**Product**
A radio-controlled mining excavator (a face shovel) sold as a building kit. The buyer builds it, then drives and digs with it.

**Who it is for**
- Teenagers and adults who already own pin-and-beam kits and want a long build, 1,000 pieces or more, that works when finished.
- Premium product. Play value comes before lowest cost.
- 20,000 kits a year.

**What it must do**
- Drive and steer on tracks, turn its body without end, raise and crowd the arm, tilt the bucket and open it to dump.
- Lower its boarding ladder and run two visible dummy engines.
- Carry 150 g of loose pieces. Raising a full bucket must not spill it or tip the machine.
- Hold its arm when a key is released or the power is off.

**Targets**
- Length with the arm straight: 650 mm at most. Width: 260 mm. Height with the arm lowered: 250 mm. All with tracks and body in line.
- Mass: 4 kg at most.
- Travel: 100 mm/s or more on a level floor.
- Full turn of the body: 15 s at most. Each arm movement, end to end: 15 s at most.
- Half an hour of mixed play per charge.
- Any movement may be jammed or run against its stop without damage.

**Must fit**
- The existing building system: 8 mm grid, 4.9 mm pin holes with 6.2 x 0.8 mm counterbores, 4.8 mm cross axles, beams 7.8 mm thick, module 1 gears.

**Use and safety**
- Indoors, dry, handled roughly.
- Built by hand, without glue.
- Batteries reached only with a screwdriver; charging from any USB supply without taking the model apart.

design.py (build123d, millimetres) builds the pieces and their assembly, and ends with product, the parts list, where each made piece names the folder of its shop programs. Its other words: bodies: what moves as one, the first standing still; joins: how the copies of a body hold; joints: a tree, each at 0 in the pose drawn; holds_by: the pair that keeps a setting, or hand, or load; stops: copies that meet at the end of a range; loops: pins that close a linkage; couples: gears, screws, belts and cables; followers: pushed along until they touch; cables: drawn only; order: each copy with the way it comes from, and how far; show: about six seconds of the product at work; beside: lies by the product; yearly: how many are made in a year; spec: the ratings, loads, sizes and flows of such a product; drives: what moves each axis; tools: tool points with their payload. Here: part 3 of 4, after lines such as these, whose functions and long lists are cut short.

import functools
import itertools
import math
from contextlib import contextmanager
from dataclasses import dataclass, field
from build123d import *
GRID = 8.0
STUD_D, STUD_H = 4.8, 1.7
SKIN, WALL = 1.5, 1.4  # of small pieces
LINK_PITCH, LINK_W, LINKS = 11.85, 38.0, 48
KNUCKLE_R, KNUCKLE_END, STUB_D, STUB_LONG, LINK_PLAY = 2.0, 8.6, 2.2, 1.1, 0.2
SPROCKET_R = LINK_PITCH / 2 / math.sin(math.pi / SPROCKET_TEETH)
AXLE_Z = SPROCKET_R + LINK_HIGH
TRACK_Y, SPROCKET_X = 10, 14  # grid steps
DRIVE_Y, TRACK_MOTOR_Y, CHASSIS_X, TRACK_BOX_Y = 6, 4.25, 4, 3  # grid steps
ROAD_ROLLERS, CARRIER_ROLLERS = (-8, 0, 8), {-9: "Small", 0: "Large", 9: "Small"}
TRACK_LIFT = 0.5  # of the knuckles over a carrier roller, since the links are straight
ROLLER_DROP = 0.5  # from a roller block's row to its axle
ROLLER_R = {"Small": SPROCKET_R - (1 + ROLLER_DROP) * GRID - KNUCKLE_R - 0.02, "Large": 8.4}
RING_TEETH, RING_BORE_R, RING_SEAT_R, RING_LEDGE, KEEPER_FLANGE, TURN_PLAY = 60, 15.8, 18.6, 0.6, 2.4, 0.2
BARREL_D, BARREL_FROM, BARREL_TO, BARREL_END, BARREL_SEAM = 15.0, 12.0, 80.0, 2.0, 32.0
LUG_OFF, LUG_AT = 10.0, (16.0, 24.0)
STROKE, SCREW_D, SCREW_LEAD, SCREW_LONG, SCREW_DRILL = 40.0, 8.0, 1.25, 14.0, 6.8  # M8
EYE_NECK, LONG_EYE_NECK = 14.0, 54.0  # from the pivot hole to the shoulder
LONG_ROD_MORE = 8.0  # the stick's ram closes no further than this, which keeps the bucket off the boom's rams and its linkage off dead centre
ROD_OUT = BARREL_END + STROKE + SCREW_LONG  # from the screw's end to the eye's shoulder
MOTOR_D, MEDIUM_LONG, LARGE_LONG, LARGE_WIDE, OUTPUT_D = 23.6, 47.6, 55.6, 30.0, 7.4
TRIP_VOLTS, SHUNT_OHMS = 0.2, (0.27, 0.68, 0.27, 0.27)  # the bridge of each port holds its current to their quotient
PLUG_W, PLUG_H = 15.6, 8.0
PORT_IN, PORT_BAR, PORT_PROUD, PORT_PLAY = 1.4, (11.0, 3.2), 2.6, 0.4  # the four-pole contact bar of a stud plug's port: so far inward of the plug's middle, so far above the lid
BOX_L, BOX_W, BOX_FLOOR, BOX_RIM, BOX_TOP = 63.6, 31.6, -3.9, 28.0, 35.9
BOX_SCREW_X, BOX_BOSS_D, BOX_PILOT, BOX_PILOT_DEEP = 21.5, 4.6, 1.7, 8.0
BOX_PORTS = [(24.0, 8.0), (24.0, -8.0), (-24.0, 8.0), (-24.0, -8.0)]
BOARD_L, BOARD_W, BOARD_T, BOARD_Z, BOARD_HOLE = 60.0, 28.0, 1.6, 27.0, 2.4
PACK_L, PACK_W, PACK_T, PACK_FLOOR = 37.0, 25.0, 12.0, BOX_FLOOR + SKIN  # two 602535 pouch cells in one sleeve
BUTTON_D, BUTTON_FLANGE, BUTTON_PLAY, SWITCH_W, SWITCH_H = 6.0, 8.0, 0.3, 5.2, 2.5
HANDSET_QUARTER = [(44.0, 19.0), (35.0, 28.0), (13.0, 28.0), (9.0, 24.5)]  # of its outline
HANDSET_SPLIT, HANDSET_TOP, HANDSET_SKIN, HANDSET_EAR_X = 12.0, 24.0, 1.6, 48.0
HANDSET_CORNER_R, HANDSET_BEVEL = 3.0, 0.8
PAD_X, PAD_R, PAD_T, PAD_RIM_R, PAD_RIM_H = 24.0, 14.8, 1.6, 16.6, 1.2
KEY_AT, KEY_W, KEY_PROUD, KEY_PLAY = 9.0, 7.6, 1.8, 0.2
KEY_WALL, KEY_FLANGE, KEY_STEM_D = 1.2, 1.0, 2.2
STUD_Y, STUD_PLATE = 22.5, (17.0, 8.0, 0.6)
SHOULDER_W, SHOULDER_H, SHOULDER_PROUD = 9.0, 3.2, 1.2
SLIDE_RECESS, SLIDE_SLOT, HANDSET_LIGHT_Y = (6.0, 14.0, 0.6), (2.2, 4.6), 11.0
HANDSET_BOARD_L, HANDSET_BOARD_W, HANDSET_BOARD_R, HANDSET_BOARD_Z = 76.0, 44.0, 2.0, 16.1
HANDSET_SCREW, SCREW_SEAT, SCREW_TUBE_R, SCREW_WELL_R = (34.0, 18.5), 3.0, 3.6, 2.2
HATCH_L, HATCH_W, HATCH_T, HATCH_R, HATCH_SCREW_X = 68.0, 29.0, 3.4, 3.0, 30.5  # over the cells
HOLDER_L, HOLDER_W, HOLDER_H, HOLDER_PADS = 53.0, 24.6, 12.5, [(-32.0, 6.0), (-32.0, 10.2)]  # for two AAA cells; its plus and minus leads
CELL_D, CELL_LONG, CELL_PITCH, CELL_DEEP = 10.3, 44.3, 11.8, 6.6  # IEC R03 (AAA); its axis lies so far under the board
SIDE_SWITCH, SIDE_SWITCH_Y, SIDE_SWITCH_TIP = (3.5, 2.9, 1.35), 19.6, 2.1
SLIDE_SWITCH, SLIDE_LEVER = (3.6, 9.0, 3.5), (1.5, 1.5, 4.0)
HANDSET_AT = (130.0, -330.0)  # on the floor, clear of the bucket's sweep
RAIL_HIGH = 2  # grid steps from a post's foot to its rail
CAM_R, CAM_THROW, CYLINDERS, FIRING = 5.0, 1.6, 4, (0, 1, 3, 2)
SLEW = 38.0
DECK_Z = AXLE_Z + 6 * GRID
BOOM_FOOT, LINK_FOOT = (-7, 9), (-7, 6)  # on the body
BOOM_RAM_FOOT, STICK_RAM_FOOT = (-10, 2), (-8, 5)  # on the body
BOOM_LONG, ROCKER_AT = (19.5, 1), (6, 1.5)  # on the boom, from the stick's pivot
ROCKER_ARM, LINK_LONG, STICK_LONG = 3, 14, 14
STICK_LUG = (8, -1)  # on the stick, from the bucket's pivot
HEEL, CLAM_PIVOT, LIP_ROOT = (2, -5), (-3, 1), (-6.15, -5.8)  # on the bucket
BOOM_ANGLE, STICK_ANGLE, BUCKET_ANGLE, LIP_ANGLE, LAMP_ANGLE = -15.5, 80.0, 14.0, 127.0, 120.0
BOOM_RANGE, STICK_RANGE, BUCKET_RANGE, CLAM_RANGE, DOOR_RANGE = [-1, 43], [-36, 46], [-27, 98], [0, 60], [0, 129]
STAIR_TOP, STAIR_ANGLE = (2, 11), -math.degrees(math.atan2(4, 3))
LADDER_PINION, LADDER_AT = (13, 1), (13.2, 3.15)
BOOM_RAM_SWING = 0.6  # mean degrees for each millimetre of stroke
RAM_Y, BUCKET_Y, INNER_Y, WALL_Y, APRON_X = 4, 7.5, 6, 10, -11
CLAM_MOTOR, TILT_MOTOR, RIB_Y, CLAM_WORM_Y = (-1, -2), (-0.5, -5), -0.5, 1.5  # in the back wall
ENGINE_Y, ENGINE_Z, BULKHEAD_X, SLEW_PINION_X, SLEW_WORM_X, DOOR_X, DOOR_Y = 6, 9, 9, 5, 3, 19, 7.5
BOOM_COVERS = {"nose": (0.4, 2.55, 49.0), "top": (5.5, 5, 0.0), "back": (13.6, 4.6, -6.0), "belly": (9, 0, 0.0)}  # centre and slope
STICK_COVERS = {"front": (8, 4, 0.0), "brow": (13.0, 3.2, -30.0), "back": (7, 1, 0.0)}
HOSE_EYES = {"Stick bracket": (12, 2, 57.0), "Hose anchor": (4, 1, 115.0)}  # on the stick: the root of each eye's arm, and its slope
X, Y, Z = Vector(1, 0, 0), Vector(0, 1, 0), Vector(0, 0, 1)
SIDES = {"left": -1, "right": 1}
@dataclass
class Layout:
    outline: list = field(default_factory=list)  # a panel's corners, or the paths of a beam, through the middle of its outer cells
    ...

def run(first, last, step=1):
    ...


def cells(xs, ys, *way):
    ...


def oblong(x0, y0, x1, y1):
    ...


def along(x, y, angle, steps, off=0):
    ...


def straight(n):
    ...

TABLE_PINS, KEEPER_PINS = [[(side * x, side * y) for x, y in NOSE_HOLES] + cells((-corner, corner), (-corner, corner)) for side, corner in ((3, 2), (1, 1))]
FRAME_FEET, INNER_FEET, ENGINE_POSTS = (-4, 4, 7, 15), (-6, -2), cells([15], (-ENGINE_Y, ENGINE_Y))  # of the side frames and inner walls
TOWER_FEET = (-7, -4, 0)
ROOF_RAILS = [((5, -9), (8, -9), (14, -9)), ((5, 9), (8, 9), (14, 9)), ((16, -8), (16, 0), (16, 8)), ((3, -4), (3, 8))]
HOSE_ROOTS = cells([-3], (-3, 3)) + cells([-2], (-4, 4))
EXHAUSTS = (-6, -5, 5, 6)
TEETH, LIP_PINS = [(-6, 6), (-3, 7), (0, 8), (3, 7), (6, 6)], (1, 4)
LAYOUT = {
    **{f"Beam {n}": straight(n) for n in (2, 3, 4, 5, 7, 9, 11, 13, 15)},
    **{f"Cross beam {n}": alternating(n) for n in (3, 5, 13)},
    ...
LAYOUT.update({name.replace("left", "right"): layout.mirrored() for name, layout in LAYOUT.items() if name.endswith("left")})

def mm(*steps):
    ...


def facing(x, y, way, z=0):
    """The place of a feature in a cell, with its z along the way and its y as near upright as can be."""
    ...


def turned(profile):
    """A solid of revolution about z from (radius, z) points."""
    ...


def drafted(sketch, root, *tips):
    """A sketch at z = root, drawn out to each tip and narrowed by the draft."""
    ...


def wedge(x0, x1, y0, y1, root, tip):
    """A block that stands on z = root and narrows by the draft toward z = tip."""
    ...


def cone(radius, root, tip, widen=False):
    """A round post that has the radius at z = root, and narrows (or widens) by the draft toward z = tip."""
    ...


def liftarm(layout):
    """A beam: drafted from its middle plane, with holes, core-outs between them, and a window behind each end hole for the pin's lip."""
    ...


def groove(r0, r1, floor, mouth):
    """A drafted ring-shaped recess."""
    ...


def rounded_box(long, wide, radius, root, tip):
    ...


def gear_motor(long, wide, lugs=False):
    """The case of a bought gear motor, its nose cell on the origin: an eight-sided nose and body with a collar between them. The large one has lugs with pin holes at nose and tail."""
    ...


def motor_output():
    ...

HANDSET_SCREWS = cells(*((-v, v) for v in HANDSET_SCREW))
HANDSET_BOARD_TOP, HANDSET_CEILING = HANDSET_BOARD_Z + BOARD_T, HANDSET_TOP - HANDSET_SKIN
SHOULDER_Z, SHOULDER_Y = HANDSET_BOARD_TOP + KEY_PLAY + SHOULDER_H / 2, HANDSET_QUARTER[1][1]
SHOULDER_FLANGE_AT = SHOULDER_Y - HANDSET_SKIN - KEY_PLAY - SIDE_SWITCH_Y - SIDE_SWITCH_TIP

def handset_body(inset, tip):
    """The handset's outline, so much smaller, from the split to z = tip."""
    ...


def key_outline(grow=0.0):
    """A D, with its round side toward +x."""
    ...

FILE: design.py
def key_windows(root, tip):
    with BuildPart() as part:
        with BuildSketch(Plane.XY.offset(root)):
            with PolarLocations(KEY_AT, 4):
                add(key_outline(KEY_PLAY))
        extrude(amount=tip - root)
    return part.part


def make_handset_front():
    """Two lobes, each with a rim round its pad, studs above and below it, and a window for a shoulder key; the slide switch and the light lie between them."""
    plate_l, plate_w, plate_h = STUD_PLATE
    with BuildPart() as part:
        add(handset_body(0, HANDSET_TOP))
        chamfer(part.edges().group_by(Axis.Z)[-1], HANDSET_BEVEL)
        add(handset_body(HANDSET_SKIN, HANDSET_CEILING), mode=Mode.SUBTRACT)
        with Locations(cells((-PAD_X, PAD_X), [0])):
            add(groove(PAD_R + KEY_PLAY, PAD_RIM_R, HANDSET_TOP + PAD_RIM_H, HANDSET_TOP))
            add(key_windows(HANDSET_CEILING, HANDSET_TOP), mode=Mode.SUBTRACT)
            with Locations((0, SHOULDER_Y, SHOULDER_Z)):
                Box(SHOULDER_W + 2 * KEY_PLAY, 3 * HANDSET_SKIN, SHOULDER_H + 2 * KEY_PLAY, mode=Mode.SUBTRACT)
        with Locations(cells((-PAD_X, PAD_X), (-STUD_Y, STUD_Y))):
            add(wedge(-plate_l / 2, plate_l / 2, -plate_w / 2, plate_w / 2, HANDSET_TOP, HANDSET_TOP + plate_h))
            with GridLocations(GRID, 0, 2, 1):
                add(cone(STUD_D / 2, HANDSET_TOP + plate_h, HANDSET_TOP + plate_h + STUD_H))
        with Locations(HANDSET_SCREWS):
            add(cone(BOX_BOSS_D / 2, HANDSET_BOARD_TOP, HANDSET_CEILING, widen=True))
            add(cone(BOX_PILOT / 2, HANDSET_BOARD_TOP, HANDSET_TOP - 0.9), mode=Mode.SUBTRACT)
        with Locations((0, 0, HANDSET_TOP)):
            Box(*SLIDE_RECESS[:2], 2 * SLIDE_RECESS[2], mode=Mode.SUBTRACT)
            Box(*SLIDE_SLOT, 2 * HANDSET_SKIN, mode=Mode.SUBTRACT)
        add(Pos(0, HANDSET_LIGHT_Y, 0) * cone(0.8, HANDSET_CEILING, HANDSET_TOP, widen=True), mode=Mode.SUBTRACT)
    return part.part


def hatch_seat(grow, tip):
    return rounded_box(HATCH_L + 2 * grow, HATCH_W + 2 * grow, HATCH_R + grow, 0, tip)


def make_handset_back():
    """A beam on each side, four tubes whose screws clamp the board to the front, and a sunk seat for the hatch."""
    ledge, wide = HATCH_T + HANDSET_SKIN, HANDSET_QUARTER[0][0]
    with BuildPart() as part:
        add(handset_body(0, 0))
        chamfer(part.edges().group_by(Axis.Z)[0], HANDSET_BEVEL)
        add(handset_body(HANDSET_SKIN, HANDSET_SKIN), mode=Mode.SUBTRACT)
        for side in (1, -1):
            add(Pos(side * HANDSET_EAR_X, -2 * GRID, HANDSET_SPLIT) * Rot(0, 0, 90) * liftarm(straight(5)))
            add(wedge(side * (wide - 1), side * (HANDSET_EAR_X - 3.3), -2 * GRID, 2 * GRID, HANDSET_SPLIT, HANDSET_SPLIT - 3))
        add(rounded_box(HATCH_L + 2 * (KEY_PLAY + HANDSET_SKIN), HATCH_W + 2 * (KEY_PLAY + HANDSET_SKIN), HATCH_R, HANDSET_SKIN, ledge))
        with Locations(HANDSET_SCREWS):
            add(cone(SCREW_TUBE_R, HANDSET_BOARD_Z, HANDSET_SKIN, widen=True))
            add([cone(SCREW_WELL_R, HANDSET_BOARD_Z - SCREW_SEAT, 0, widen=True), cone(BOARD_HOLE / 2, HANDSET_BOARD_Z - SCREW_SEAT, HANDSET_BOARD_Z, widen=True)], mode=Mode.SUBTRACT)
        with Locations(cells((-HATCH_SCREW_X, HATCH_SCREW_X), [0])):
            add(cone(BOX_BOSS_D / 2, HATCH_T + BOX_PILOT_DEEP + HANDSET_SKIN, ledge, widen=True))
            add(cone(BOX_PILOT / 2, HATCH_T, HATCH_T + BOX_PILOT_DEEP + 0.4), mode=Mode.SUBTRACT)
        add(hatch_seat(KEY_PLAY, HATCH_T), mode=Mode.SUBTRACT)
        with Locations((0, 0, HATCH_T)):
            Box(HOLDER_L + 1, HOLDER_W + 1, HANDSET_SKIN, align=(Align.CENTER, Align.CENTER, Align.MIN), mode=Mode.SUBTRACT)
    return part.part


def make_handset_hatch():
    with BuildPart() as part:
        add(hatch_seat(0, HATCH_T))
        with Locations(cells((-HATCH_SCREW_X, HATCH_SCREW_X), [0])):
            add(turned([(0, 0), (SCREW_WELL_R, 0), (SCREW_WELL_R, HATCH_T / 2), (BOARD_HOLE / 2, HATCH_T / 2), (BOARD_HOLE / 2, HATCH_T), (0, HATCH_T)]), mode=Mode.SUBTRACT)
    return part.part


def make_handset_pad():
    with BuildPart() as part:
        add(turned([(0, 0), (PAD_R, 0), (PAD_R, PAD_T - 0.5), (PAD_R - 0.8, PAD_T), (0, PAD_T)]))
        add(key_windows(0, PAD_T), mode=Mode.SUBTRACT)
    return part.part


def make_handset_key():
    """A hollow cap on a flange; its stem stands on a key switch."""
    foot, flange, top = HANDSET_BOARD_TOP + SWITCH_H, HANDSET_CEILING - KEY_PLAY, HANDSET_TOP + PAD_T + KEY_PROUD
    with BuildPart() as part:
        add(drafted(key_outline(), flange, top))
        chamfer(part.edges().group_by(Axis.Z)[-1], 0.6)
        add(cone(KEY_W / 2 + KEY_FLANGE, flange, flange - KEY_FLANGE))
        add(drafted(key_outline(-KEY_WALL), flange - KEY_FLANGE, top - SKIN), mode=Mode.SUBTRACT)
        add(cone(KEY_STEM_D / 2, foot, top - SKIN, widen=True))
    return part.part


def make_shoulder_key():
    """Along z from the switch that it presses: a stem, a flange behind the wall, and the cap."""
    x, y, wall = SHOULDER_W / 2, SHOULDER_H / 2, SHOULDER_FLANGE_AT
    with BuildPart() as part:
        add(wedge(-x - KEY_FLANGE, x + KEY_FLANGE, -y, y, wall, wall - KEY_FLANGE))
        add(wedge(-KEY_STEM_D / 2, KEY_STEM_D / 2, 0.1 - y, y - 0.1, wall - KEY_FLANGE, 0))
        add(wedge(-x, x, -y, y, wall, wall + KEY_PLAY + HANDSET_SKIN + SHOULDER_PROUD))
    return part.part


def make_handset_board():
    with BuildPart() as part:
        with BuildSketch():
            RectangleRounded(HANDSET_BOARD_L, HANDSET_BOARD_W, HANDSET_BOARD_R)
            with Locations(HANDSET_SCREWS):
                Circle(BOARD_HOLE / 2, mode=Mode.SUBTRACT)
        extrude(amount=BOARD_T)
    return part.part

# ---------------------------------------------------------------- Bought
def make_medium_motor():
    return gear_motor(MEDIUM_LONG, MOTOR_D)


def make_large_motor():
    return gear_motor(LARGE_LONG, LARGE_WIDE, lugs=True)


def make_engine_motor():
    return gear_motor(MEDIUM_LONG, MOTOR_D)


def make_medium_motor_output():
    return motor_output()


def make_large_motor_output():
    return motor_output()


def make_engine_motor_output():
    return motor_output()


def make_motor_plug():
    """The square plug of a motor's lead. It presses on two studs, and the four contacts in its groove wipe the port's bar; its top is a port again."""
    with BuildPart() as part:
        Box(PLUG_W, PLUG_W, PLUG_H, align=(Align.CENTER, Align.CENTER, Align.MIN))
        with Locations((0, GRID / 2, 0)), GridLocations(GRID, 0, 2, 1):
            Cylinder(STUD_D / 2 - 0.02, 2 * (STUD_H + 0.7), mode=Mode.SUBTRACT)
        with Locations((0, GRID / 2, PLUG_H)), GridLocations(GRID, 0, 2, 1):
            Cylinder(STUD_D / 2, STUD_H, align=(Align.CENTER, Align.CENTER, Align.MIN))
        with Locations((0, -PORT_IN, 0)):
            Box(PORT_BAR[0] + PORT_PLAY, PORT_BAR[1], 2 * PORT_PROUD + PORT_PLAY, mode=Mode.SUBTRACT)
        with Locations((0, -PORT_IN, PLUG_H)):
            Box(*PORT_BAR, 2 * PORT_PROUD)
    return part.part


def make_port_bar():
    with BuildPart() as part:
        Box(*PORT_BAR, BOX_TOP + PORT_PROUD - BOARD_Z - BOARD_T, align=(Align.CENTER, Align.CENTER, Align.MIN))
        chamfer(part.edges().group_by(Axis.Z)[-1], 0.5)
    return part.part


def make_key_switch():
    with BuildPart() as part:
        Box(SWITCH_W, SWITCH_W, SWITCH_H - 0.7, align=(Align.CENTER, Align.CENTER, Align.MIN))
        Cylinder(1.2, SWITCH_H, align=(Align.CENTER, Align.CENTER, Align.MIN))
    return part.part


def make_side_switch():
    """Its button points along +y."""
    with BuildPart() as part:
        Box(*SIDE_SWITCH, align=(Align.CENTER, Align.CENTER, Align.MIN))
        with Locations((0, 0, 0.2)):
            Box(1.7, SIDE_SWITCH_TIP, 1.0, align=(Align.CENTER, Align.MIN, Align.MIN))
    return part.part


def make_slide_switch():
    with BuildPart() as part:
        Box(*SLIDE_SWITCH, align=(Align.CENTER, Align.CENTER, Align.MIN))
        with Locations((0, -1, SLIDE_SWITCH[2])):
            Box(*SLIDE_LEVER, align=(Align.CENTER, Align.CENTER, Align.MIN))
    return part.part


def make_cell_holder():
    """Its back lies on z = 0."""
    end = HOLDER_L / 2 - 1.5
    with BuildPart() as part:
        Box(HOLDER_L, HOLDER_W, HOLDER_H, align=(Align.CENTER, Align.CENTER, Align.MIN))
        for side in (1, -1):
            with Locations((0, side * CELL_PITCH / 2, CELL_DEEP - CELL_D / 2)):
                Box(2 * end, CELL_D + 0.4, HOLDER_H, align=(Align.CENTER, Align.CENTER, Align.MIN), mode=Mode.SUBTRACT)
            with Locations(Pos(0, side * CELL_PITCH / 2, CELL_DEEP) * facing(0, 0, X * side)):
                add([turned([(0, -end), (3.6, -end), (2, -CELL_LONG / 2), (0, -CELL_LONG / 2)]), turned(oblong(0, CELL_LONG / 2, 2, end))])
    return part.part


def make_cell():
    """CELL AAA"""
    r = CELL_D / 2
    return turned([(0, 0), (r - 0.4, 0), (r, 0.5), (r, 42.6), (r - 0.4, 43.1), (1.85, 43.1), (1.85, CELL_LONG), (0, CELL_LONG)])


def make_battery_pack():
    with BuildPart() as part:
        Box(PACK_L, PACK_T, PACK_W, align=(Align.CENTER, Align.CENTER, Align.MIN))
        fillet(part.edges().filter_by(Axis.X), 1.5)
    return part.part


def make_box_screw():
    """TAPPING 2.2x9.5"""
    return turned([(0, -9.5), (1.1, -9.5), (1.1, 0), (2.0, 0), (2.0, 1.1), (1.4, 1.6), (0, 1.6)])


# ================================================================ The builder: places pieces on the grid, then finds their pins and joins
@dataclass(eq=False)
class Copy:
    kind: str
    colour: str
    place: Location
    body: str
    title: str = ""
    name: str = ""

    def holes(self):
        return [(point(self.place, at), aim(self.place, way), form) for at, way, form in LAYOUT.get(self.kind, Layout()).holes()]


@dataclass
class Step:
    """Copies, or a group built aside, and the way they come from. Each piece that they meet gets up to so many pins."""
    copies: list
    come: Vector
    travel: float
    pins: int = 2
    tint: str = "black"
    group: str = ""
    steps: list = field(default_factory=list)

    def members(self):
        return self.copies + [copy for step in self.steps for copy in step.members()]


def point(frame, at):
    return (frame * Pos(*mm(*at))).position


def aim(frame, way):
    return (frame * Pos(way)).position - frame.position


def listed(vector, digits=3):
    return [round(v, digits) + 0.0 for v in vector]


def cell(spot):
    return tuple(round(v + 0.0123, 1) for v in spot)


def spread(items, count):
    """So many of the items, from the first to the last."""
    count = min(count, len(items))
    return [items[round(k * (len(items) - 1) / max(count - 1, 1))] for k in range(count)]


def heading(angle):
    return Vector(math.cos(math.radians(angle)), 0, math.sin(math.radians(angle)))


def side_view(at, y=0):
    return at[0], y, at[1]


def swung(frame, at, angle):
    """A frame at a place of the side view, turned up by the angle."""
    return frame * Pos(*mm(*side_view(at))) * Rot(0, -angle, 0)


def oriented(origin, x=None, z=None):
    if z is None:
        z = Z if x is None else Z.cross(x) if abs(x.Z) < 0.99 else Y
    return Location(Plane(origin, x_dir=x if x is not None else X if abs(z.Z) > 0.99 else Z.cross(z), z_dir=z))


class Kit:
    def __init__(self, body):
        self.copies, self.steps, self.joins, self.couples, self.joints = [], [], [], [], {}
        self.frame, self.body = Location(), body

    @contextmanager
    def on(self, body=None, frame=None):
        before = self.body, self.frame
        self.body, self.frame = body or self.body, self.frame if frame is None else frame
        yield
        self.body, self.frame = before

    @contextmanager
    def group(self, name, come, travel=12, **more):
        outer = self.steps
        outer.append(Step([], aim(self.frame, come), travel, group=name, **more))
        self.steps = outer[-1].steps
        yield
        self.steps = outer

    def joint(self, name, at, axis, kind="hinge", **more):
        """A joint on the present body; the body that it moves has its name."""
        self.joints[name] = {"name": name, "type": kind, "on": self.body, "moves": name, "at": listed(point(self.frame, at)), "axis": listed(aim(self.frame, axis), 6), **more}
        return name

    def put(self, kind, colour, at, come=Z, x=None, z=None, travel=12, body=None, **more):
        copy = Copy(kind, colour, self.frame * oriented(mm(*at), x, z), body or self.body)
        self.copies.append(copy)
        self.steps.append(Step([copy], aim(self.frame, come), travel, **more))
        return copy

    def beam(self, colour, first, last, come, holes=None, kind="Beam", **more):
        span = Vector(last) - Vector(first)
        return self.put(f"{kind} {round(span.length) + 1}", colour, first, come, span.normalized(), holes or come, **more)

    def axle(self, colour, first, last, grade="", **more):
        """A cross axle through these cells, pushed in from beyond the last."""
        span = Vector(last) - Vector(first)
        n, way = round(span.length) + 1, span.normalized()
        return self.put(f"Axle {n}{grade}", colour, Vector(first) + span / 2, way, x=way, travel=n * GRID + 2, **more)

    def slip(self, kind, colour, at, way, come=None, **more):
        """A gear or sleeve with its hub along the way."""
        hub_way = "x" if LAYOUT[kind].other[0][1] == X else "z"
        return self.put(kind, colour, at, come or way, **{hub_way: way}, **more)

    def motor(self, size, at, way, shaft, x=None):
        """A bought gear motor, pinned on by its nose; its output is a joint of its own."""
        case = self.put(f"{size} motor", "light grey", at, -way, x, way)
        output = Copy(f"{size} motor output", ORANGE, case.place, self.joint(shaft, at, way))
        self.copies.append(output)
        self.steps[-1].copies.append(output)
        return case, output

    def spin(self, body, angle):
        joint = self.joints[body]
        turn = Pos(*joint["at"]) * Location((0, 0, 0), joint["axis"], angle) * Pos(-Vector(joint["at"]))
        for copy in self.copies:
            if copy.body == body:
                copy.place = turn * copy.place

    def mesh(self, follower, driver, drive=None, carried=0.0):
        """Turns the follower's shaft until its teeth stand in the driver's gaps, and lists the pair. carried: what a swinging carrier adds to each turn of the driver."""
        def read(gear, other):
            worm, teeth = gear.kind == "Worm", {"Worm": 1, "Turntable ring": RING_TEETH}.get(gear.kind) or int(gear.kind.split()[-1])
            axis, first = aim(gear.place, X if worm else Z), aim(gear.place, Y if worm else X)
            toward = centre(other) - centre(gear)
            phase = teeth * math.atan2(toward.dot(axis.cross(first)), toward.dot(first)) / math.tau
            return teeth, phase, -axis if worm else axis.cross(toward), axis

        centre = lambda gear: gear.holes()[0][0] if LAYOUT[gear.kind].other else gear.place.position
        (n1, phase1, run1, axis1), (n2, phase2, run2, axis2) = read(driver, follower), read(follower, driver)
        drive, same = drive or driver.body, math.copysign(1, run1.dot(run2))
        sense1 = round(axis1.dot(Vector(self.joints[drive]["axis"]))) * (1 if drive == driver.body else -1)
        sense2 = round(axis2.dot(Vector(self.joints[follower.body]["axis"])))
        self.spin(follower.body, sense2 * 360 / n2 * math.remainder(phase2 - same * phase1 - 0.5, 1))
        self.couples.append((follower, driver, drive, same * sense1 * sense2 * n1 / n2 * (1 + carried), {}))

    def fasten(self):
        """Axles grip in the keyed holes on their line, pegs snap into round holes, and each step gets its pins."""
        holes = {copy: copy.holes() for copy in self.copies}
        spots = [(tuple(spot), way, form, copy) for copy, found in holes.items() for spot, way, form in found]
        rounds, taken = {cell(spot): (copy, way) for spot, way, form, copy in spots if form == "round"}, {}
        for axle in (copy for copy in self.copies if copy.kind.startswith("Axle")):
            middle, along_it, half = tuple(axle.place.position), aim(axle.place, X), int(axle.kind.split()[1]) * GRID / 2
            for spot, way, form, copy in spots:
                if math.dist(spot, middle) < half + 0.1 and (Vector(spot) - middle).cross(along_it).length < 0.1 and abs(way.dot(along_it)) > 0.99:
                    taken[cell(spot)] = None
                    if form == "keyed":
                        self.joins.append((axle, copy, "press"))
        for spot, way, form, copy in spots:
            if form == "peg":
                taken[cell(spot)] = None
                self.joins.append((copy, rounds[cell(spot)][0], "snap"))

        def pin_up(steps):
            there, result = set(), []
            for step in steps:
                step.steps = pin_up(step.steps)
                meets, pins = {}, Step([], step.come, 12)
                for copy in step.members():
                    for spot, way, form in holes.get(copy, ()):
                        other, other_way = rounds.get(cell(spot - step.come * GRID), (None, None))
                        if form == "round" and other in there and other.body == copy.body and min(abs(w.dot(step.come)) for w in (way, other_way)) > 0.99:
                            meets.setdefault((copy, other), []).append((spot, spot - step.come * GRID))
                for (copy, other), pairs in sorted(meets.items(), key=lambda item: len(item[1])):
                    used = lambda pair: [taken[cell(spot)] for spot in pair if cell(spot) in taken]
                    free = [pair for pair in pairs if not used(pair) or (len(used(pair)) == 1 and used(pair)[0] and used(pair)[0][0].kind == "Pin")]
                    for own, far in spread(free, step.pins):
                        if used((own, far)):  # a pin is there already, and becomes a long one
                            old, new, piece = (far, own, copy) if cell(far) in taken else (own, far, other)
                            pin, pin_step = taken[cell(old)]
                            pin.kind, pin.colour, pin.place, pin_step.travel = "Long pin", "blue", oriented(pin.place.position, (new - old) / GRID), 20
                            taken[cell(new)] = None
                            self.joins.append((pin, piece, "snap"))
                        else:
                            pin = Copy("Pin", step.tint, oriented((own + far) / 2, step.come), copy.body)
                            taken[cell(own)] = taken[cell(far)] = pin, pins
                            pins.copies.append(pin)
                            self.joins += [(pin, copy, "snap"), (pin, other, "snap")]
                self.copies += pins.copies
                result += [pins, step] if pins.copies else [step]
                there.update(step.members())
            return result

        self.steps = pin_up(self.steps)
        colours, counts = {}, {}
        for copy in self.copies:
            colours.setdefault(copy.kind, set()).add(copy.colour)
        for copy in self.copies:
            copy.title = copy.kind if len(colours[copy.kind]) == 1 else f"{copy.kind} {copy.colour}"
            counts[copy.title] = counts.get(copy.title, 0) + 1
            copy.name = f"{copy.title}-{counts[copy.title]}"

    def all(self, title, make):
        piece = built(make)
        return [copy.place * piece for copy in self.copies if copy.title == title]

    def order(self, steps):
        result = []
        for step in steps:
            if step.group:
                result.append({"group": step.group, "steps": self.order(step.steps)})
            put = {"put": ["@" + step.group] if step.group else [copy.name for copy in step.copies]}
            result.append(put if step is steps[0] else {**put, "from": listed(step.come, 5), "travel": step.travel})
        return result


@functools.cache
def built(make):
    return make()


# ================================================================ The build, in the order of assembly
WHITE, LIGHT, DARK, BLACK, BLUE, RED, TAN, YELLOW, ORANGE = "white", "light grey", "dark grey", "black", "blue", "red", "tan", "yellow", "orange"


def reach(origin, angle, at):
    return along(*origin, angle, [at[0]], at[1])[0]


def bearing(a, b):
    return math.degrees(math.atan2(b[1] - a[1], b[0] - a[0]))


STICK_PIVOT = reach(BOOM_FOOT, BOOM_ANGLE + 180, BOOM_LONG)
BUCKET_PIVOT = reach(STICK_PIVOT, STICK_ANGLE, (-STICK_LONG, 0))
ROCKER_PIVOT = reach(STICK_PIVOT, BOOM_ANGLE, ROCKER_AT)
LINK_SPAN = math.dist(ROCKER_PIVOT, LINK_FOOT)
ROCKER_ANGLE = bearing(ROCKER_PIVOT, LINK_FOOT) + math.degrees(math.acos((ROCKER_ARM**2 + LINK_SPAN**2 - LINK_LONG**2) / (2 * ROCKER_ARM * LINK_SPAN)))
ROCKER_REAR, ROCKER_FRONT, ROCKER_LEG = (ROCKER_ARM, 0), (-ROCKER_ARM, 0), (0, -ROCKER_ARM)

UNDERCARRIAGE, BODY, HANDSET = Pos(0, 0, AXLE_Z) * Rot(0, 0, SLEW), Pos(0, 0, DECK_Z), Pos(*HANDSET_AT)
BOOM, STICK, BUCKET = swung(BODY, STICK_PIVOT, BOOM_ANGLE), swung(BODY, BUCKET_PIVOT, STICK_ANGLE), swung(BODY, BUCKET_PIVOT, BUCKET_ANGLE)
ROCKER, STAIR, LADDER = swung(BODY, ROCKER_PIVOT, ROCKER_ANGLE), swung(BODY, STAIR_TOP, STAIR_ANGLE), swung(BODY, LADDER_AT, STAIR_ANGLE)

kit = Kit("undercarriage")
motors, plugs, most_amps, rams, frictions, boxes, loops, stops, followers = {}, {}, {}, {}, {}, [], [], [], []


def knuckles(sag):
    """The hinges of a track, from the middle of its lower run: round the front sprocket, over the carrier rollers, and back."""
    carried = [(GRID * x, GRID * (2 + ROLLER_DROP), ROLLER_R[size] + KNUCKLE_R + TRACK_LIFT) for x, size in CARRIER_ROLLERS.items()]
    wheels = [(-GRID * SPROCKET_X, 0, SPROCKET_R), *carried, (GRID * SPROCKET_X, 0, SPROCKET_R)]
    leave = [1.5 * math.pi] + [math.atan2(b[1] - a[1], b[0] - a[0]) + math.acos((a[2] - b[2]) / math.dist(a[:2], b[:2])) for a, b in zip(wheels, wheels[1:])] + [-math.pi / 2]
    path = [complex(0, -SPROCKET_R)]
    for (x, z, r), first, last in zip(wheels, leave, leave[1:]):
        arc = [complex(x + r * math.cos(a := first + (last - first) * k / 180), z + r * math.sin(a)) for k in range(181)]
        start, span = path[-1], arc[0] - path[-1]
        path += [start + span * t - 1j * sag * (abs(span) * math.sin(math.pi * t)) ** 2 * (start.imag > 0) for t in run(0.02, 0.98, 0.02)] + arc
    path.append(complex(-GRID * SPROCKET_X, -SPROCKET_R))
    found = path[:1]
    for a, b in zip(path, path[1:]):
        while abs(b - found[-1]) >= LINK_PITCH and len(found) <= LINKS:
            way = (b - a) / abs(b - a)
            last = (found[-1] - a) / way
            found.append(a + way * (last.real + math.sqrt(LINK_PITCH**2 - last.imag**2)))
    return found


@functools.cache
def closed_track():
    """The upper run sags until the last link meets the first."""
    low, high = 0.0, 0.002
    for _ in range(30):
        low, high = ((low + high) / 2, high) if knuckles((low + high) / 2)[-1].real < 0 else (low, (low + high) / 2)
    return knuckles(low)


def receiver_box(name, at, come, z, drives):
    """Its charging socket faces the rear: between the tracks, or right behind the doors."""
    with kit.group(name, come, 30), kit.on(frame=kit.frame * oriented(mm(*at), -X, z)):
        up = lambda x, y, z: (x / GRID, y / GRID, z / GRID)
        boxes.append(kit.put("Receiver tub", DARK, (0, 0, 0)))
        pack = kit.put("Battery pack", "silver", up(0, 0, PACK_FLOOR), travel=35)
        kit.joins.append((kit.put("Pack pad", "foam", up(0, 0, PACK_FLOOR + PACK_W)), pack, "glue"))
        board = kit.put("Receiver board", "green", up(0, 0, BOARD_Z))
        for kind, x, y in [("Key switch", 0, 0)] + [("Port bar", x, y - math.copysign(PORT_IN, y)) for x, y in BOX_PORTS]:
            kit.joins.append((kit.put(kind, BLACK, up(x, y, BOARD_Z + BOARD_T)), board, "solder"))
        kit.put("Receiver button", RED, (0, 0, 0))
        lid = kit.put("Receiver lid", BLACK, (0, 0, 0))
        for side in (1, -1):
            kit.put("Box screw", "steel", up(side * BOX_SCREW_X, 0, BOARD_Z + BOARD_T + 2), travel=18)
        for drive, (x, y), ohms in (port for port in zip(drives, BOX_PORTS, SHUNT_OHMS) if port[0]):
            plugs[drive], most_amps[drive] = (kit.body, kit.frame * Pos(x, y, BOX_TOP)), TRIP_VOLTS / ohms
            kit.joins.append((kit.put("Motor plug", DARK, up(x, y, BOX_TOP), x=X * math.copysign(1, y), z=Z), lid, "press"))


def track_frame(name, y, come, inner=True):
    with kit.group(name, come, 42):
        kit.beam(DARK, (-15, y, 0), (-3, y, 0), Z, kind="Cross beam")
        kit.beam(DARK, (-15, y, 1), (-5, y, 1), Z)
        kit.beam(DARK, (-4, y, 1), (4, y, 1), Z)
        kit.beam(DARK, (-2, y, 0), (2, y, 0), -Z)
        kit.beam(DARK, (3, y, 0), (15, y, 0), -Z, kind="Cross beam")
        kit.beam(DARK, (5, y, 1), (15, y, 1), Z)
        for x in (-14, -6, 2, 10):
            kit.beam(DARK, (x, y, -1), (x + 4, y, -1), -Z)
        for x in ROAD_ROLLERS:
            kit.put("Roller block", DARK, (x, y, -1), -Z, X, Y)
        for x in CARRIER_ROLLERS:
            kit.put("Roller block", DARK, (x, y, 2), Z, X, -Y)
        for x in (-6, 2):
            kit.beam(DARK, (x, y, 2), (x + 4, y, 2), Z)
            if inner:  # the chassis deck is pinned to these
                kit.beam(DARK, (x, y, 3), (x + 4, y, 3), Z, kind="Cross beam")


def track(name, side):
    out, y, front, hinges = Y * side, side * TRACK_Y, -SPROCKET_X, closed_track()
    kit.put("Shaft bracket", DARK, (front, side * (DRIVE_Y - 2), 0), -out, X, Z * side)
    with kit.on(kit.joint(f"{name} track shaft", (front, side * DRIVE_Y, 0), X)):
        kit.axle(BLACK, (-CHASSIS_X, side * DRIVE_Y, 0), (front + 1, side * DRIVE_Y, 0))
        pinion = kit.slip("Bevel pinion 12", TAN, (front, side * DRIVE_Y, 0), X, -X)
    wheels = [("Small", x, -1 - ROLLER_DROP) for x in ROAD_ROLLERS] + [(size, x, 2 + ROLLER_DROP) for x, size in CARRIER_ROLLERS.items()]
    for number, (size, x, z) in enumerate(wheels, 1):
        kit.axle(LIGHT, (x, y - 2 * side, z), (x, y + 2 * side, z))
        kit.put(f"{size} roller", DARK, (x, y, z), out, z=out, travel=34, body=kit.joint(f"{name} roller {number}", (x, y, z), -Y))
    kit.put("Track core", DARK, (0, y, 0), out)
    sprockets = []
    for body, x, inner in ((f"{name} track", front, DRIVE_Y - 2), (f"{name} idler", -front, TRACK_Y - 2)):
        with kit.on(kit.joint(body, (x, y, 0), -Y)):
            if x == front:
                crown_wheel = kit.slip("Bevel gear 20", YELLOW, (x, side * DRIVE_Y, 0), out, -X, travel=24)
                kit.slip("Joiner 2", YELLOW, (x, side * (DRIVE_Y - 0.5), 0), out, -X, travel=16)
                kit.slip("Half bush", YELLOW, (x, side * (DRIVE_Y + 1.25), 0), out, -X, travel=16)
            kit.axle(LIGHT, (x, side * inner, 0), (x, y + 2 * side, 0))
            kit.slip("Bush", LIGHT, (x, y - side, 0), out, travel=34)
            sprockets.append(kit.slip("Sprocket", DARK, (x, y, 0), out, travel=26))
            kit.slip("Bush", LIGHT, (x, y + side, 0), out, travel=18)
        seat = max(hinges, key=lambda k: k.real * x) - GRID * x
        kit.spin(body, math.degrees(math.atan2(seat.imag, seat.real)))
    track_frame(f"{name} outer frame", y + 2 * side, out, inner=False)
    links = []
    for a, b in list(zip(hinges, hinges[1:]))[::-1]:
        with kit.on(frame=UNDERCARRIAGE * Pos(a.real, GRID * y, a.imag) * Rot(0, -bearing((a.real, a.imag), (b.real, b.imag)), 0)):
            links.append(kit.put("Track link", DARK, (0, 0, 0)))
    kit.joins += [(link, before, "snap") for link, before in zip(links, links[-1:] + links)]
    kit.mesh(pinion, crown_wheel)
    kit.couples += [(sprockets[1], sprockets[0], f"{name} track", None, {"belt": link}) for link in links]


def undercarriage():
    kit.put("Chassis deck", DARK, (0, 0, 3))
    kit.put("Chassis bulkhead", DARK, (-CHASSIS_X, 0, 0), -Z, z=-X)
    gears = []
    for name, side in SIDES.items():
        y = side * TRACK_MOTOR_Y
        motors[f"{name} track"] = kit.motor("Large", (1 - CHASSIS_X, y, 0), -X, f"{name} track motor", Z)
        with kit.on(f"{name} track motor"):
            kit.axle(LIGHT, (1 - CHASSIS_X, y, 0), (-1 - CHASSIS_X, y, 0))
            small = kit.slip("Gear 8", DARK, (-1 - CHASSIS_X, y, 0), -X)
        gears.append((small, kit.slip("Gear 20", BLACK, (-1 - CHASSIS_X, side * DRIVE_Y, 0), -X, body=f"{name} track shaft")))
    with kit.group("chassis rear", -Z, 36):
        kit.put("Chassis bulkhead", DARK, (CHASSIS_X, 0, 0), z=X)
        receiver_box("track box", (CHASSIS_X + 4.5, -TRACK_BOX_Y, 0.5), X, Y, (None, None, "left track", "right track"))
    track_frame("right inner frame", TRACK_Y - 2, Y)
    kit.put("Chassis front", DARK, (-2 - CHASSIS_X, 0, 0), -Y, z=-X)
    track_frame("left inner frame", 2 - TRACK_Y, -Y)
    kit.put("Curved panel 15", DARK, (-2 - CHASSIS_X, 0, 1), Z, z=-X)
    for (name, side), (small, large) in zip(SIDES.items(), gears):
        track(name, side)
        kit.mesh(small, large)
    with kit.group("turntable", Z, pins=len(TABLE_PINS)):
        ring = kit.put("Turntable ring", BLACK, (0, 0, 4))
        with kit.on(kit.joint("slew", (0, 0, 4), Z), BODY):
            kit.put("Turntable keeper", LIGHT, (0, 0, -2), -Z)
            kit.put("Turntable top", LIGHT, (0, 0, -1), z=-Z, pins=len(KEEPER_PINS))  # its flat face runs on the ring
    return ring


def slew_drive(ring):
    """A worm between two tied plates. Its wheel drives the pinion through a clutch, which slips before the axle yields, and when the body is turned by hand."""
    x, worm_x = SLEW_PINION_X, SLEW_WORM_X
    for z in (1, -1):
        kit.beam(LIGHT, (x, -1, z), (x, 1, z), Z * z)
    with kit.group("slew motor", Z):
        kit.put("Motor plate", LIGHT, (worm_x, 2, 2), z=-Y)
        motors["slew"] = kit.motor("Medium", (worm_x, 3, 2), -Y, "slew motor")
    kit.put("Motor plate", LIGHT, (worm_x, -2, 2), z=Y)
    kit.beam(DARK, (worm_x - 3, -2, 3), (worm_x - 3, 2, 3), -X)
    with kit.on("slew motor"):
        worm = kit.slip("Worm", LIGHT, (worm_x, 0, 2), Y, Z, travel=20)
        for y in (-1.25, 1.25):
            kit.slip("Half bush", LIGHT, (worm_x, y, 2), Y, Z, travel=20)
        kit.axle(BLACK, (worm_x, 3, 2), (worm_x, -2, 2))
    with kit.on(kit.joint("slew pinion", (x, 0, 0), Z)):
        kit.axle(BLACK, (x, 0, -2), (x, 0, 3))
        wheel = kit.put("Clutch gear 20", DARK, (x, 0, 2), travel=22)
        kit.put("Clutch hub", BLACK, (x, 0, 3), z=-Z)
        pinion = kit.slip("Gear 20", BLACK, (x, 0, -2), -Z)
    kit.mesh(pinion, ring, "slew")
    kit.mesh(worm, wheel)


def towers():
    (boom_x, boom_z), (stick_x, stick_z) = BOOM_RAM_FOOT, STICK_RAM_FOOT
    with kit.group("towers", Z, pins=len(TOWER_FEET)):
        kit.put("Tower", LIGHT, (0, -3, 0), z=-Y)
        for name, (x, z) in (("boom", BOOM_RAM_FOOT), ("stick", STICK_RAM_FOOT)):
            with kit.group(f"{name} motor", Y):
                kit.put("Motor plate", LIGHT, (x + 2, 0, z), z=-X)
                motors[name] = kit.motor("Large", (x + 3, 0, z), -X, f"{name} motor")
        kit.put("Tower", LIGHT, (0, 3, 0), Y, z=-Y)
    with kit.on("boom motor"):
        kit.axle(LIGHT, (boom_x + 3, 0, boom_z), (boom_x + 1, 0, boom_z))
        pinion = kit.slip("Bevel pinion 12", TAN, (boom_x, 0, boom_z), X, -X)
    with kit.on("stick motor"):
        kit.axle(LIGHT, (stick_x + 3, 0, stick_z), (stick_x + 1, 0, stick_z))
        kit.slip("Half bush", LIGHT, (stick_x + 1.25, 0, stick_z), -X)
        mitre = kit.slip("Mitre gear 12", TAN, (stick_x, 0, stick_z), X, -X)
    for side in (1, -1):
        kit.put("Bearing block", LIGHT, (boom_x, 2 * side, 1), Z, Z, Y)
    return pinion, mitre


def ram(name, foot, eye, y, lug, pushes, come, long_one=False):
    """A screw actuator between two pivots of the side view; its clutch slips at 25 N, and at the ends of its stroke. Gives the mitre gear that drives it."""
    long, level, shaft = GRID * math.dist(foot, eye), aim(kit.frame, X), f"{name.split()[0]} shaft"
    rod_kind, more, eye_kind, neck = ("Long rod", LONG_ROD_MORE, "Long eye", LONG_EYE_NECK) if long_one else ("Actuator rod", 0, "Rod eye", EYE_NECK)
    with kit.on(frame=swung(BODY, foot, bearing(foot, eye)) * Pos(0, GRID * y, 0)):
        with kit.group(name, come, 24), kit.on(kit.joint(f"{name} barrel", (0, 0, 0), -Y)):
            closed = BARREL_TO + more + neck - long
            if shaft not in kit.joints:  # the shaft is the barrel's pivot, and its turn is counted from the barrel
                kit.joint(shaft, (0, 0, 0), Y)
            kit.joint(name, (0, 0, 0), X, "slide", range=[round(closed, 2), round(closed + STROKE, 2)])
            barrel = kit.put("Actuator barrel", DARK, (0, 0, 0), x=X, z=-Y * lug)
            rod = kit.put(rod_kind, "bright", ((long - neck - more - ROD_OUT) / GRID, 0, 0), -X, z=X, travel=130, body=name)
            head = kit.put(eye_kind, LIGHT, (long / GRID, 0, 0), X, X, Y, body=name)
            with kit.on(kit.joint(f"{name} nut", (0, 0, 0), X)):
                nut = kit.put("Actuator nut", BLACK, (0, 0, 0), -X, X, travel=70)
                clutch = kit.put("Actuator clutch", BLACK, (0, 0, 0), -X, z=X, travel=14)
            kit.put("Actuator foot", DARK, (0, 0, 0), -X, Z * lug, X, travel=20)
            for x in LUG_AT:
                kit.axle(RED, (x / GRID, 0.5, lug * LUG_OFF / GRID), (x / GRID, -0.5, lug * LUG_OFF / GRID))
            driven = kit.slip("Mitre gear 12", TAN, (0, 0, 0), X, -X, body=nut.body)
            driver = kit.put("Mitre gear 12", TAN, (0, 0, 0), -X, aim(kit.frame.inverse(), level), Y, travel=14, body=shaft)
            kit.put("Half bush", LIGHT, (0, -0.75, 0), -X, Y, aim(kit.frame.inverse(), level), body=shaft)
        loops.append({"between": [name, pushes], "at": listed(point(kit.frame, (long / GRID, 0, 0))), "axis": [0, 1, 0]})
    kit.joins += [(rod, head, "press"), (clutch, driven, "press")]
    stops.extend((name, end, *pair) for end, pair in zip(kit.joints[name]["range"], ((rod, clutch) if long_one else (head, barrel), (rod, barrel))))
    rams[name] = nut, rod, driven, driver
    return driver


def gear_rams(first, second=None):
    """A shaft turns the nuts of one ram or two; a turn of the nut is a lead of the rod."""
    nut, rod, driven, driver = rams[first]
    kit.couples.append((nut, rod, first, -360 / SCREW_LEAD, {}))
    kit.mesh(driver, driven)
    if second:
        nut, rod, driven, driver = rams[second]
        kit.mesh(driven, driver)
        kit.couples.append((rod, nut, nut.body, -SCREW_LEAD / 360, {}))


def cover(kind, x, z, slope, outward=1, tint=LIGHT):
    kit.put(kind, WHITE, (x, 0, z), Y, heading(slope), heading(slope + 90) * outward, tint=tint)


def boom():
    with kit.on(kit.joint("boom", side_view(BOOM_FOOT), Y, range=BOOM_RANGE), BOOM):
        with kit.group("boom", Z, 40):
            kit.put("Boom side left", WHITE, (0, -2, 0), z=-Y)
            for name, kind in (("nose", "Cover 3x5"), ("top", "Cover 3x7"), ("back", "Cover 3x9"), ("belly", "Cover 3x15")):
                cover(kind, *BOOM_COVERS[name], -1 if name == "belly" else 1, BLUE if name == "back" else LIGHT)
            with kit.on(kit.joint("rocker", side_view(ROCKER_AT), Y), ROCKER):
                kit.axle("bright", (0, 4.5, 0), (0, -4.5, 0), grade=" steel")
                for y in (-1, 1):
                    kit.slip("Bush", LIGHT, (0, y, 0), Y, travel=54)
            kit.put("Boom side right", WHITE, (0, 2, 0), Y, X, Y, travel=30, tint=LIGHT)
        kit.axle(LIGHT, side_view(BOOM_LONG, 3), side_view(BOOM_LONG, -3))
    for name, side in SIDES.items():
        with kit.on("rocker", ROCKER):
            kit.put("Rocker", LIGHT, (0, side * (RAM_Y - 0.75), 0), Y * side, z=-Y, travel=18)
            kit.beam(LIGHT, (-1, side * RAM_Y, 0), (1, side * RAM_Y, 0), Y * side, travel=14)
            kit.put("Rocker", LIGHT, (0, side * (RAM_Y + 0.75), 0), Y * side, z=-Y)
            for x in (-2, -1, 1, 2):
                rocker_pin((x, 0), side)
        top = reach(ROCKER_PIVOT, ROCKER_ANGLE, ROCKER_REAR)
        with kit.on(kit.joint(f"{name} link", side_view(LINK_FOOT, side * RAM_Y), Y)):
            kit.beam(LIGHT, side_view(LINK_FOOT, side * RAM_Y), side_view(top, side * RAM_Y), heading(bearing(LINK_FOOT, top) - 90), Y)
        loops.append({"between": [f"{name} link", "rocker"], "at": listed(point(BODY, side_view(top, side * RAM_Y))), "axis": [0, 1, 0]})
        kit.axle(LIGHT, side_view(LINK_FOOT, side * (RAM_Y - 1)), side_view(LINK_FOOT, side * (RAM_Y + 1)))
        kit.slip("Bush", LIGHT, side_view(LINK_FOOT, side * (RAM_Y + 1)), Y * side)
        rocker_pin(ROCKER_REAR, side)


def rocker_pin(at, side):
    with kit.on("rocker", ROCKER):
        kit.axle(RED, side_view(at, side * (RAM_Y - 0.5)), side_view(at, side * (RAM_Y + 0.5)))


def stick(motor_mitre):
    x, z = STICK_RAM_FOOT
    with kit.on("stick shaft"):
        for side in (1, -1):
            kit.slip("Bush", LIGHT, (x, 2 * side, z), Y, -X)
    idler = ram("stick ram", STICK_RAM_FOOT, reach(BUCKET_PIVOT, STICK_ANGLE, STICK_LUG), 0, 1, "stick", X, long_one=True)
    with kit.on("stick shaft"):
        kit.axle(LIGHT, (x, 3, z), (x, -3, z))
    gear_rams("stick ram")
    kit.mesh(motor_mitre, idler)
    with kit.on("boom", STICK), kit.on(kit.joint("stick", (STICK_LONG, 0, 0), Y, range=STICK_RANGE)):
        with kit.group("stick", Z, 40):
            for name, side in SIDES.items():
                out = Y * side
                with kit.group(f"{name} stick side", out, tint=LIGHT):
                    kit.beam(DARK, (0, 3 * side, 0), (STICK_LONG, 3 * side, 0), out)
                    kit.beam(WHITE, (STICK_LUG[0] - 1, 2 * side, 0), (STICK_LUG[0] + 1, 2 * side, 0), -out)
                    kit.put("T beam", WHITE, (STICK_LUG[0], side, 0), -out, z=-Y)
                    for kind, (x, z, slope) in HOSE_EYES.items():
                        kit.put(kind, DARK, (x, RAM_Y * side, z), out, heading(slope), -Y)
                    kit.put(f"Stick side {name}", WHITE, (0, 3 * side, 0), -out, X, out, tint=TAN)
                if side < 0:
                    for place, kind in (("front", "Cover 5x7"), ("brow", "Cover 5x3"), ("back", "Cover 5x7")):
                        cover(kind, *STICK_COVERS[place], -1 if place == "back" else 1, {"front": BLUE, "brow": RED}.get(place, LIGHT))
        kit.axle(TAN, (STICK_LONG, 4, 0), (STICK_LONG, -4, 0))
        kit.axle(LIGHT, side_view(STICK_LUG, 1), side_view(STICK_LUG, -1))


def bucket_drives():
    """The rib behind the back wall, with the tilt motor and the clam's worm on one side and the clam's motor on the other."""
    with kit.group("bucket drives", X, 30):
        kit.put("Bucket rib", DARK, (0, RIB_Y, 0), z=-Y)
        motors["clam"] = kit.motor("Medium", side_view(CLAM_MOTOR, RIB_Y - 1), Y, "clam motor")
        motors["bucket"] = kit.motor("Medium", side_view(TILT_MOTOR, RIB_Y + 1), -Y, "bucket motor")
        with kit.on("bucket motor"):
            kit.axle(LIGHT, side_view(TILT_MOTOR, RIB_Y + 1), side_view(TILT_MOTOR, RIB_Y - 1))
            tilt_gear = kit.slip("Gear 16", DARK, side_view(TILT_MOTOR, RIB_Y - 1), -Y)
        with kit.on("clam motor"):
            kit.axle(LIGHT, side_view(CLAM_MOTOR, RIB_Y - 1), side_view(CLAM_MOTOR, RIB_Y + 1))
            pinion = kit.slip("Bevel pinion 12", TAN, side_view(CLAM_MOTOR, CLAM_WORM_Y), -Y, Y)
        x, z = CLAM_MOTOR
        with kit.on(kit.joint("clam worm", (x, CLAM_WORM_Y, z), Z)):
            crown_wheel = kit.slip("Bevel gear 20", TAN, (x, CLAM_WORM_Y, z), Z, Y, travel=24)
            worm = kit.slip("Worm", LIGHT, (x, CLAM_WORM_Y, CLAM_PIVOT[1]), Z, Y, travel=16)
            kit.axle(BLACK, (x, CLAM_WORM_Y, z + 1), (x, CLAM_WORM_Y, z + 4))
    return tilt_gear, pinion, crown_wheel, worm


def clam(blocks):
    """The shell, keyed to its axle. It shuts on the bucket's sides, and opens until its two cams meet the blocks behind the axle. Its clutch slips when it is forced open."""
    lip_way = heading(LIP_ANGLE)
    with kit.on(kit.joint("clam", side_view(CLAM_PIVOT), Y, range=CLAM_RANGE)):
        with kit.group("clam clutch", -X, 24):
            kit.slip("Clutch hub", BLACK, side_view(CLAM_PIVOT, CLAM_WORM_Y - 1), Y)
            wheel = kit.put("Clutch gear 20", DARK, side_view(CLAM_PIVOT, CLAM_WORM_Y), Y, z=-Y)
        for side, block in zip(SIDES.values(), blocks):
            stops.append(("clam", CLAM_RANGE[1], kit.put("Stop cam", DARK, side_view(CLAM_PIVOT, side * (BUCKET_Y - 1)), -X, z=-Y), block))
        for y in (-3, -1, 3):
            kit.slip("Joiner 2", DARK, side_view(CLAM_PIVOT, y), Y, -X)
        with kit.group("clam", -X, 40):
            kit.put("Clam side left", DARK, (0, -BUCKET_Y, 0), z=-Y)
            kit.put("Clam floor", DARK, (-4, 0, -6), Y, Y, -Z)
            with kit.group("lip", Y):
                tip = kit.put("Clam lip", DARK, side_view(LIP_ROOT), x=-Y, z=heading(LIP_ANGLE + 90))
                for y, t in TEETH:
                    kit.put("Tooth", DARK, side_view(reach(LIP_ROOT, LIP_ANGLE, (t, 0)), y), lip_way, lip_way)
            kit.put("Clam side right", DARK, (0, BUCKET_Y, 0), Y, X, Y)
        kit.axle(DARK, side_view(CLAM_PIVOT, BUCKET_Y), side_view(CLAM_PIVOT, -BUCKET_Y))
    return wheel, tip

def bucket():
    with kit.on("stick", BUCKET), kit.on(kit.joint("bucket", (0, 0, 0), -Y, range=BUCKET_RANGE)):
        with kit.group("bucket", -Z, 40):
            kit.put("Back wall", DARK, (CLAM_PIVOT[0], 0, 0), z=-X)
            tilt_gear, pinion, crown_wheel, worm = bucket_drives()
            blocks = []
            for name, side in SIDES.items():
                out, y = Y * side, lambda inward: side * (BUCKET_Y - inward)
                with kit.group(f"{name} bucket side", X, 40):
                    for inward in (3, 2):
                        kit.put("Bucket ear", DARK, (0, y(inward), 0), out, z=-Y, pins=1)
                    blocks.append(kit.put("Cross block", DARK, (-2, y(1), 1), out, -Z, Y))
                    kit.put("Cross block", DARK, (0, y(1), 1), out, -X, Y)
                    kit.put(f"Bucket side {name}", DARK, (0, y(0), 0), out, X, out)
                    kit.put("Cross block", DARK, (-2, y(1), -5), -out, Z, Y, tint=BLUE)
                    kit.put("Spill guard", DARK, (-1, y(1.5), 2), z=-X)
            kit.put("Heel plate", DARK, (0, 0, -6), -Z, tint=BLUE)
            wheel, tip = clam(blocks)
        for side in (1, -1):
            kit.slip("Half bush", DARK, (0, side * (RAM_Y - 0.25), 0), Y, X, travel=20)
            kit.axle(DARK, (0, side * 3, 0), (0, side * 7, 0))
        kit.mesh(worm, wheel)
        kit.mesh(pinion, crown_wheel)
        heel_gear = kit.slip("Gear 24", DARK, side_view(HEEL, RIB_Y - 1), Y, X, travel=24, body="bucket shaft")
        kit.slip("Half bush", LIGHT, side_view(HEEL, RIB_Y - 1.75), Y, X, travel=24, body="bucket shaft")
        for name, side in SIDES.items():
            ram(f"bucket ram {name}", reach(BUCKET_PIVOT, BUCKET_ANGLE, HEEL), reach(ROCKER_PIVOT, ROCKER_ANGLE, ROCKER_FRONT), side * RAM_Y, -1, "rocker", -Z)
            rocker_pin(ROCKER_FRONT, side)
        with kit.on("bucket shaft"):
            kit.axle(BLACK, side_view(HEEL, BUCKET_Y + 0.5), side_view(HEEL, -BUCKET_Y - 0.5))
            for side in (1, -1):
                kit.slip("Half bush", YELLOW, side_view(HEEL, side * (BUCKET_Y + 0.75)), Y * side)
    gear_rams("bucket ram left", "bucket ram right")
    kit.mesh(tilt_gear, heel_gear)
    return tip


def boom_rams(pinion):
    x, z = BOOM_RAM_FOOT
    with kit.on("boom shaft"):
        crown_wheel = kit.slip("Bevel gear 20", TAN, (x, 0, z), Y, -X, travel=24)
        for side in (1, -1):
            kit.slip("Half bush", LIGHT, (x, 1.25 * side, z), Y, -X)
    for name, side in SIDES.items():
        ram(f"boom ram {name}", BOOM_RAM_FOOT, reach(ROCKER_PIVOT, ROCKER_ANGLE, ROCKER_LEG), side * RAM_Y, 1, "rocker", heading(60))
        rocker_pin(ROCKER_LEG, side)
        kit.put("Foot bracket", WHITE, (x, side * (RAM_Y + 2), 0), Y * side, z=-Y)
        kit.put("Lamp", "clear red", (x, side * (RAM_Y + 2), 5.75), -X, -X)
    with kit.on("boom shaft"):
        kit.axle(LIGHT, (x, RAM_Y + 2, z), (x, -RAM_Y - 2, z))
    kit.put("Apron", WHITE, (APRON_X, 0, 0), -X, z=-X, travel=48)
    gear_rams("boom ram left", "boom ram right")
    kit.mesh(pinion, crown_wheel, carried=BOOM_RAM_SWING * SCREW_LEAD / 360)


def engine(name, y):
    """A dummy V8: a row of cams on an axle lifts the pistons, which fall back by their weight."""
    x, bank = BULKHEAD_X + 1, Vector(0, 1, 1).normalized()
    block = kit.put("Engine block", LIGHT, (x, y, ENGINE_Z), X, bank, X)
    with kit.on(frame=block.place):
        with kit.on(f"{name} engine"):
            kit.put("Bush", LIGHT, (0, 0, 0), Z, Z, Vector(1, 1, 0).normalized(), travel=44)
            cams = [kit.put("Cam", YELLOW, (0, 0, k + 1), Z, Vector(1, 0, 0).rotate(Axis.Z, 45 + 90 * turn), Z, travel=36) for k, turn in enumerate(FIRING)]
    return block, cams


def pistons(name, block, cams):
    for number, (way, (k, cam)) in enumerate(itertools.product((X, Y), enumerate(cams)), 1):
        with kit.on(frame=block.place):
            lift = CAM_R + CAM_THROW * aim(cam.place, X).dot(aim(block.place, way))
            at = way * (lift / GRID) + Z * (k + 1)
            body = kit.joint(f"{name} piston {number}", at, way, "slide", range=[round(CAM_R + end * CAM_THROW - lift, 2) for end in (-1, 1)])
            # The range is the cam's throw; a piston lies loose in its bore, and only its weight keeps it there
            followers.append((kit.put("Piston", YELLOW, at, way, way, Z, body=body), cam))


def engine_room():
    x, z = BULKHEAD_X, ENGINE_Z
    with kit.group("engines", Z):
        kit.put("Engine bulkhead", LIGHT, (x, 0, 0), z=-X)
        motors["engine"] = kit.motor("Engine", (x + 1, 0, z), -X, "engines")
        with kit.on("engines"):
            kit.axle(LIGHT, (x + 1, 0, z), (x - 1, 0, z))
            first = kit.slip("Gear 24", DARK, (x - 1, 0, z), -X)
        receiver_box("arm box", (x + 4.5, 2, 1), X, Z, ("bucket", "clam", "boom", "stick"))
        receiver_box("body box", (x + 4.5, -2, 1), X, Z, ("slew", "ladder", None, "engine"))
        blocks = {name: engine(name, side * ENGINE_Y) for name, side in SIDES.items()}
    for name, side in SIDES.items():
        y = side * ENGINE_Y
        with kit.on(kit.joint(f"{name} engine idler", (x, y / 2, z), X)):
            kit.axle(LIGHT, (x + 1, y / 2, z), (x - 1, y / 2, z))
            kit.slip("Bush", LIGHT, (x + 1, y / 2, z), X)
            idler = kit.slip("Gear 24", DARK, (x - 1, y / 2, z), -X)
        with kit.on(kit.joint(f"{name} engine", (x, y, z), X)):
            kit.axle(BLACK, (x - 1, y, z), (x + 8, y, z))
            last = kit.slip("Gear 24", DARK, (x - 1, y, z), -X)
            kit.slip("Bush", LIGHT, (x + 7, y, z), X, travel=18)
            kit.slip("Fan", BLACK, (x + 8, y, z), X)
        kit.mesh(idler, first)
        kit.mesh(last, idler)
        pistons(name, *blocks[name])


def ladder_drive():
    (x, z), y = LADDER_PINION, -ENGINE_Y
    with kit.group("ladder motor", Z):
        kit.put("Motor plate", LIGHT, (x - 2, y, z + 2), x=Z, z=X)
        motors["ladder"] = kit.motor("Medium", (x - 3, y, z + 2), X, "ladder motor")
    for bearing_y in (y - 2, y + 1):
        kit.beam(LIGHT, (x - 1, bearing_y, z), (x + 1, bearing_y, z), Z, kind="Cross beam")
    with kit.on(kit.joint("ladder shaft", (x, y, z), Y)):
        wheel = kit.slip("Gear 20", DARK, (x, y, z), Y, Z, travel=24)
        kit.slip("Bush", LIGHT, (x, y - 1, z), Y, Z)
    with kit.on("ladder motor"):
        worm = kit.slip("Worm", LIGHT, (x, y, z + 2), X, Z, travel=20)
        for side in (1, -1):
            kit.slip("Half bush", LIGHT, (x + 1.25 * side, y, z + 2), X, Z, travel=20)
        kit.axle(BLACK, (x - 3, y, z + 2), (x + 2, y, z + 2))
    return wheel, worm


def frames():
    """What carries the cladding, the cab, the hood and the roof."""
    for side in SIDES.values():
        kit.put("Side frame", LIGHT, (0, side * (WALL_Y - 1), 0), z=-Y, pins=len(FRAME_FEET))
        kit.put("Inner wall", WHITE, (sum(INNER_FEET) / 2, side * INNER_Y, 0), z=-Y * side)


def front_wall(side):
    """The side panels, the dark band and the rounded corner."""
    y, out = side * WALL_Y, Y * side
    with kit.group(f"{'left' if side < 0 else 'right'} wall", out, tint=BLUE):
        kit.beam(DARK, (-6, y, 0), (-6, y, 10), X)
        for z in (2, 7):
            kit.put("Panel 5x11", WHITE, (0, y, z), X, z=out)
        with kit.group(f"{'left' if side < 0 else 'right'} corner", -X, tint=LIGHT):
            kit.put("Corner grille", WHITE, (-8, y - 2 * side, 5), x=Z * side, z=-X)
            kit.put("Panel 3x11", WHITE, (-8, y - 4 * side, 5), -out, Z, -X)
    kit.beam(WHITE, (-5, y, 10), (5, y, 10), Z)
    kit.beam(WHITE, (3 if side < 0 else -5, y, 11), (5, y, 11), Z)
    kit.beam(WHITE, (3, y, 12), (5, y, 12), Z)


def rear_wall(side):
    y, out = side * WALL_Y, Y * side
    kit.put(*(("Ladder panel", WHITE, (0, y, 0)) if side < 0 else ("Panel 5x11", WHITE, (11, y, 2))), out, z=out, tint=BLUE)
    kit.put("Panel 5x11", WHITE, (11, y, 7), out, z=out, tint=LIGHT)
    kit.put("Side band", WHITE, (11, y, 11), z=out)
    kit.put("Curved panel 11", WHITE, (17, y, 6), X, Z * side, out)
    name = f"{'left' if side < 0 else 'right'} door"
    kit.beam(WHITE, (DOOR_X - 1, 5 * side, 1), (DOOR_X - 1, 6 * side, 1), Z)
    with kit.group(name, Z), kit.on(kit.joint(name, (DOOR_X, side * DOOR_Y, 1), Z * side, range=DOOR_RANGE)):
        door = kit.put("Rear door", WHITE, (DOOR_X, side * DOOR_Y, 5.5), x=-out, z=X)
        pins = [kit.put("Hinge pin", BLACK, Vector(DOOR_X, side * DOOR_Y, 5.5) + way * 5, way, way) for way in (Z, -Z)]
    kit.joins += [(pin, door, "clamp") for pin in pins]  # sprung legs that spread in the hole; they can slip in the door as well as in the body
    frictions[name] = pins[1], deck


def railing(colour, posts, first=0, last=0, joiners=()):
    """Plug posts, and an axle through their heads that runs on by so many cells at each end."""
    a, b = Vector(posts[0]) + Z * RAIL_HIGH, Vector(posts[-1]) + Z * RAIL_HIGH
    way = (b - a).normalized()
    for post in posts:
        kit.put("Plug post", DARK, post, Z, way, way.cross(Z))
    for middle, long in joiners:
        kit.slip(f"Joiner {long}", DARK, a + way * middle, way, Z)
    kit.axle(colour, a - way * first, b + way * last)


def roof():
    kit.put("Hood", WHITE, (0, 0, 11))
    for root in HOSE_ROOTS:
        kit.put("Hose socket", BLACK, (*root, 11), Z, Z)
    with kit.group("roof", Z):
        kit.put("Roof", WHITE, (0, 0, 12))
        kit.put("Curved panel 15", WHITE, (2, 2, 12), -X, Y, Z)
        kit.put("Curved panel 17", WHITE, (17, 0, 12), X, -Y, Z)
        for y in EXHAUSTS:
            kit.put("Exhaust", LIGHT, (17, y, 12), Z, Z, Y)
        for number, rail in reversed(list(enumerate(ROOF_RAILS))):
            railing(BLACK, [(x, y, 12) for x, y in rail], first=2 * (number < 2), joiners=[(-1.5, 2), (1.5, 2)] * (number < 2))
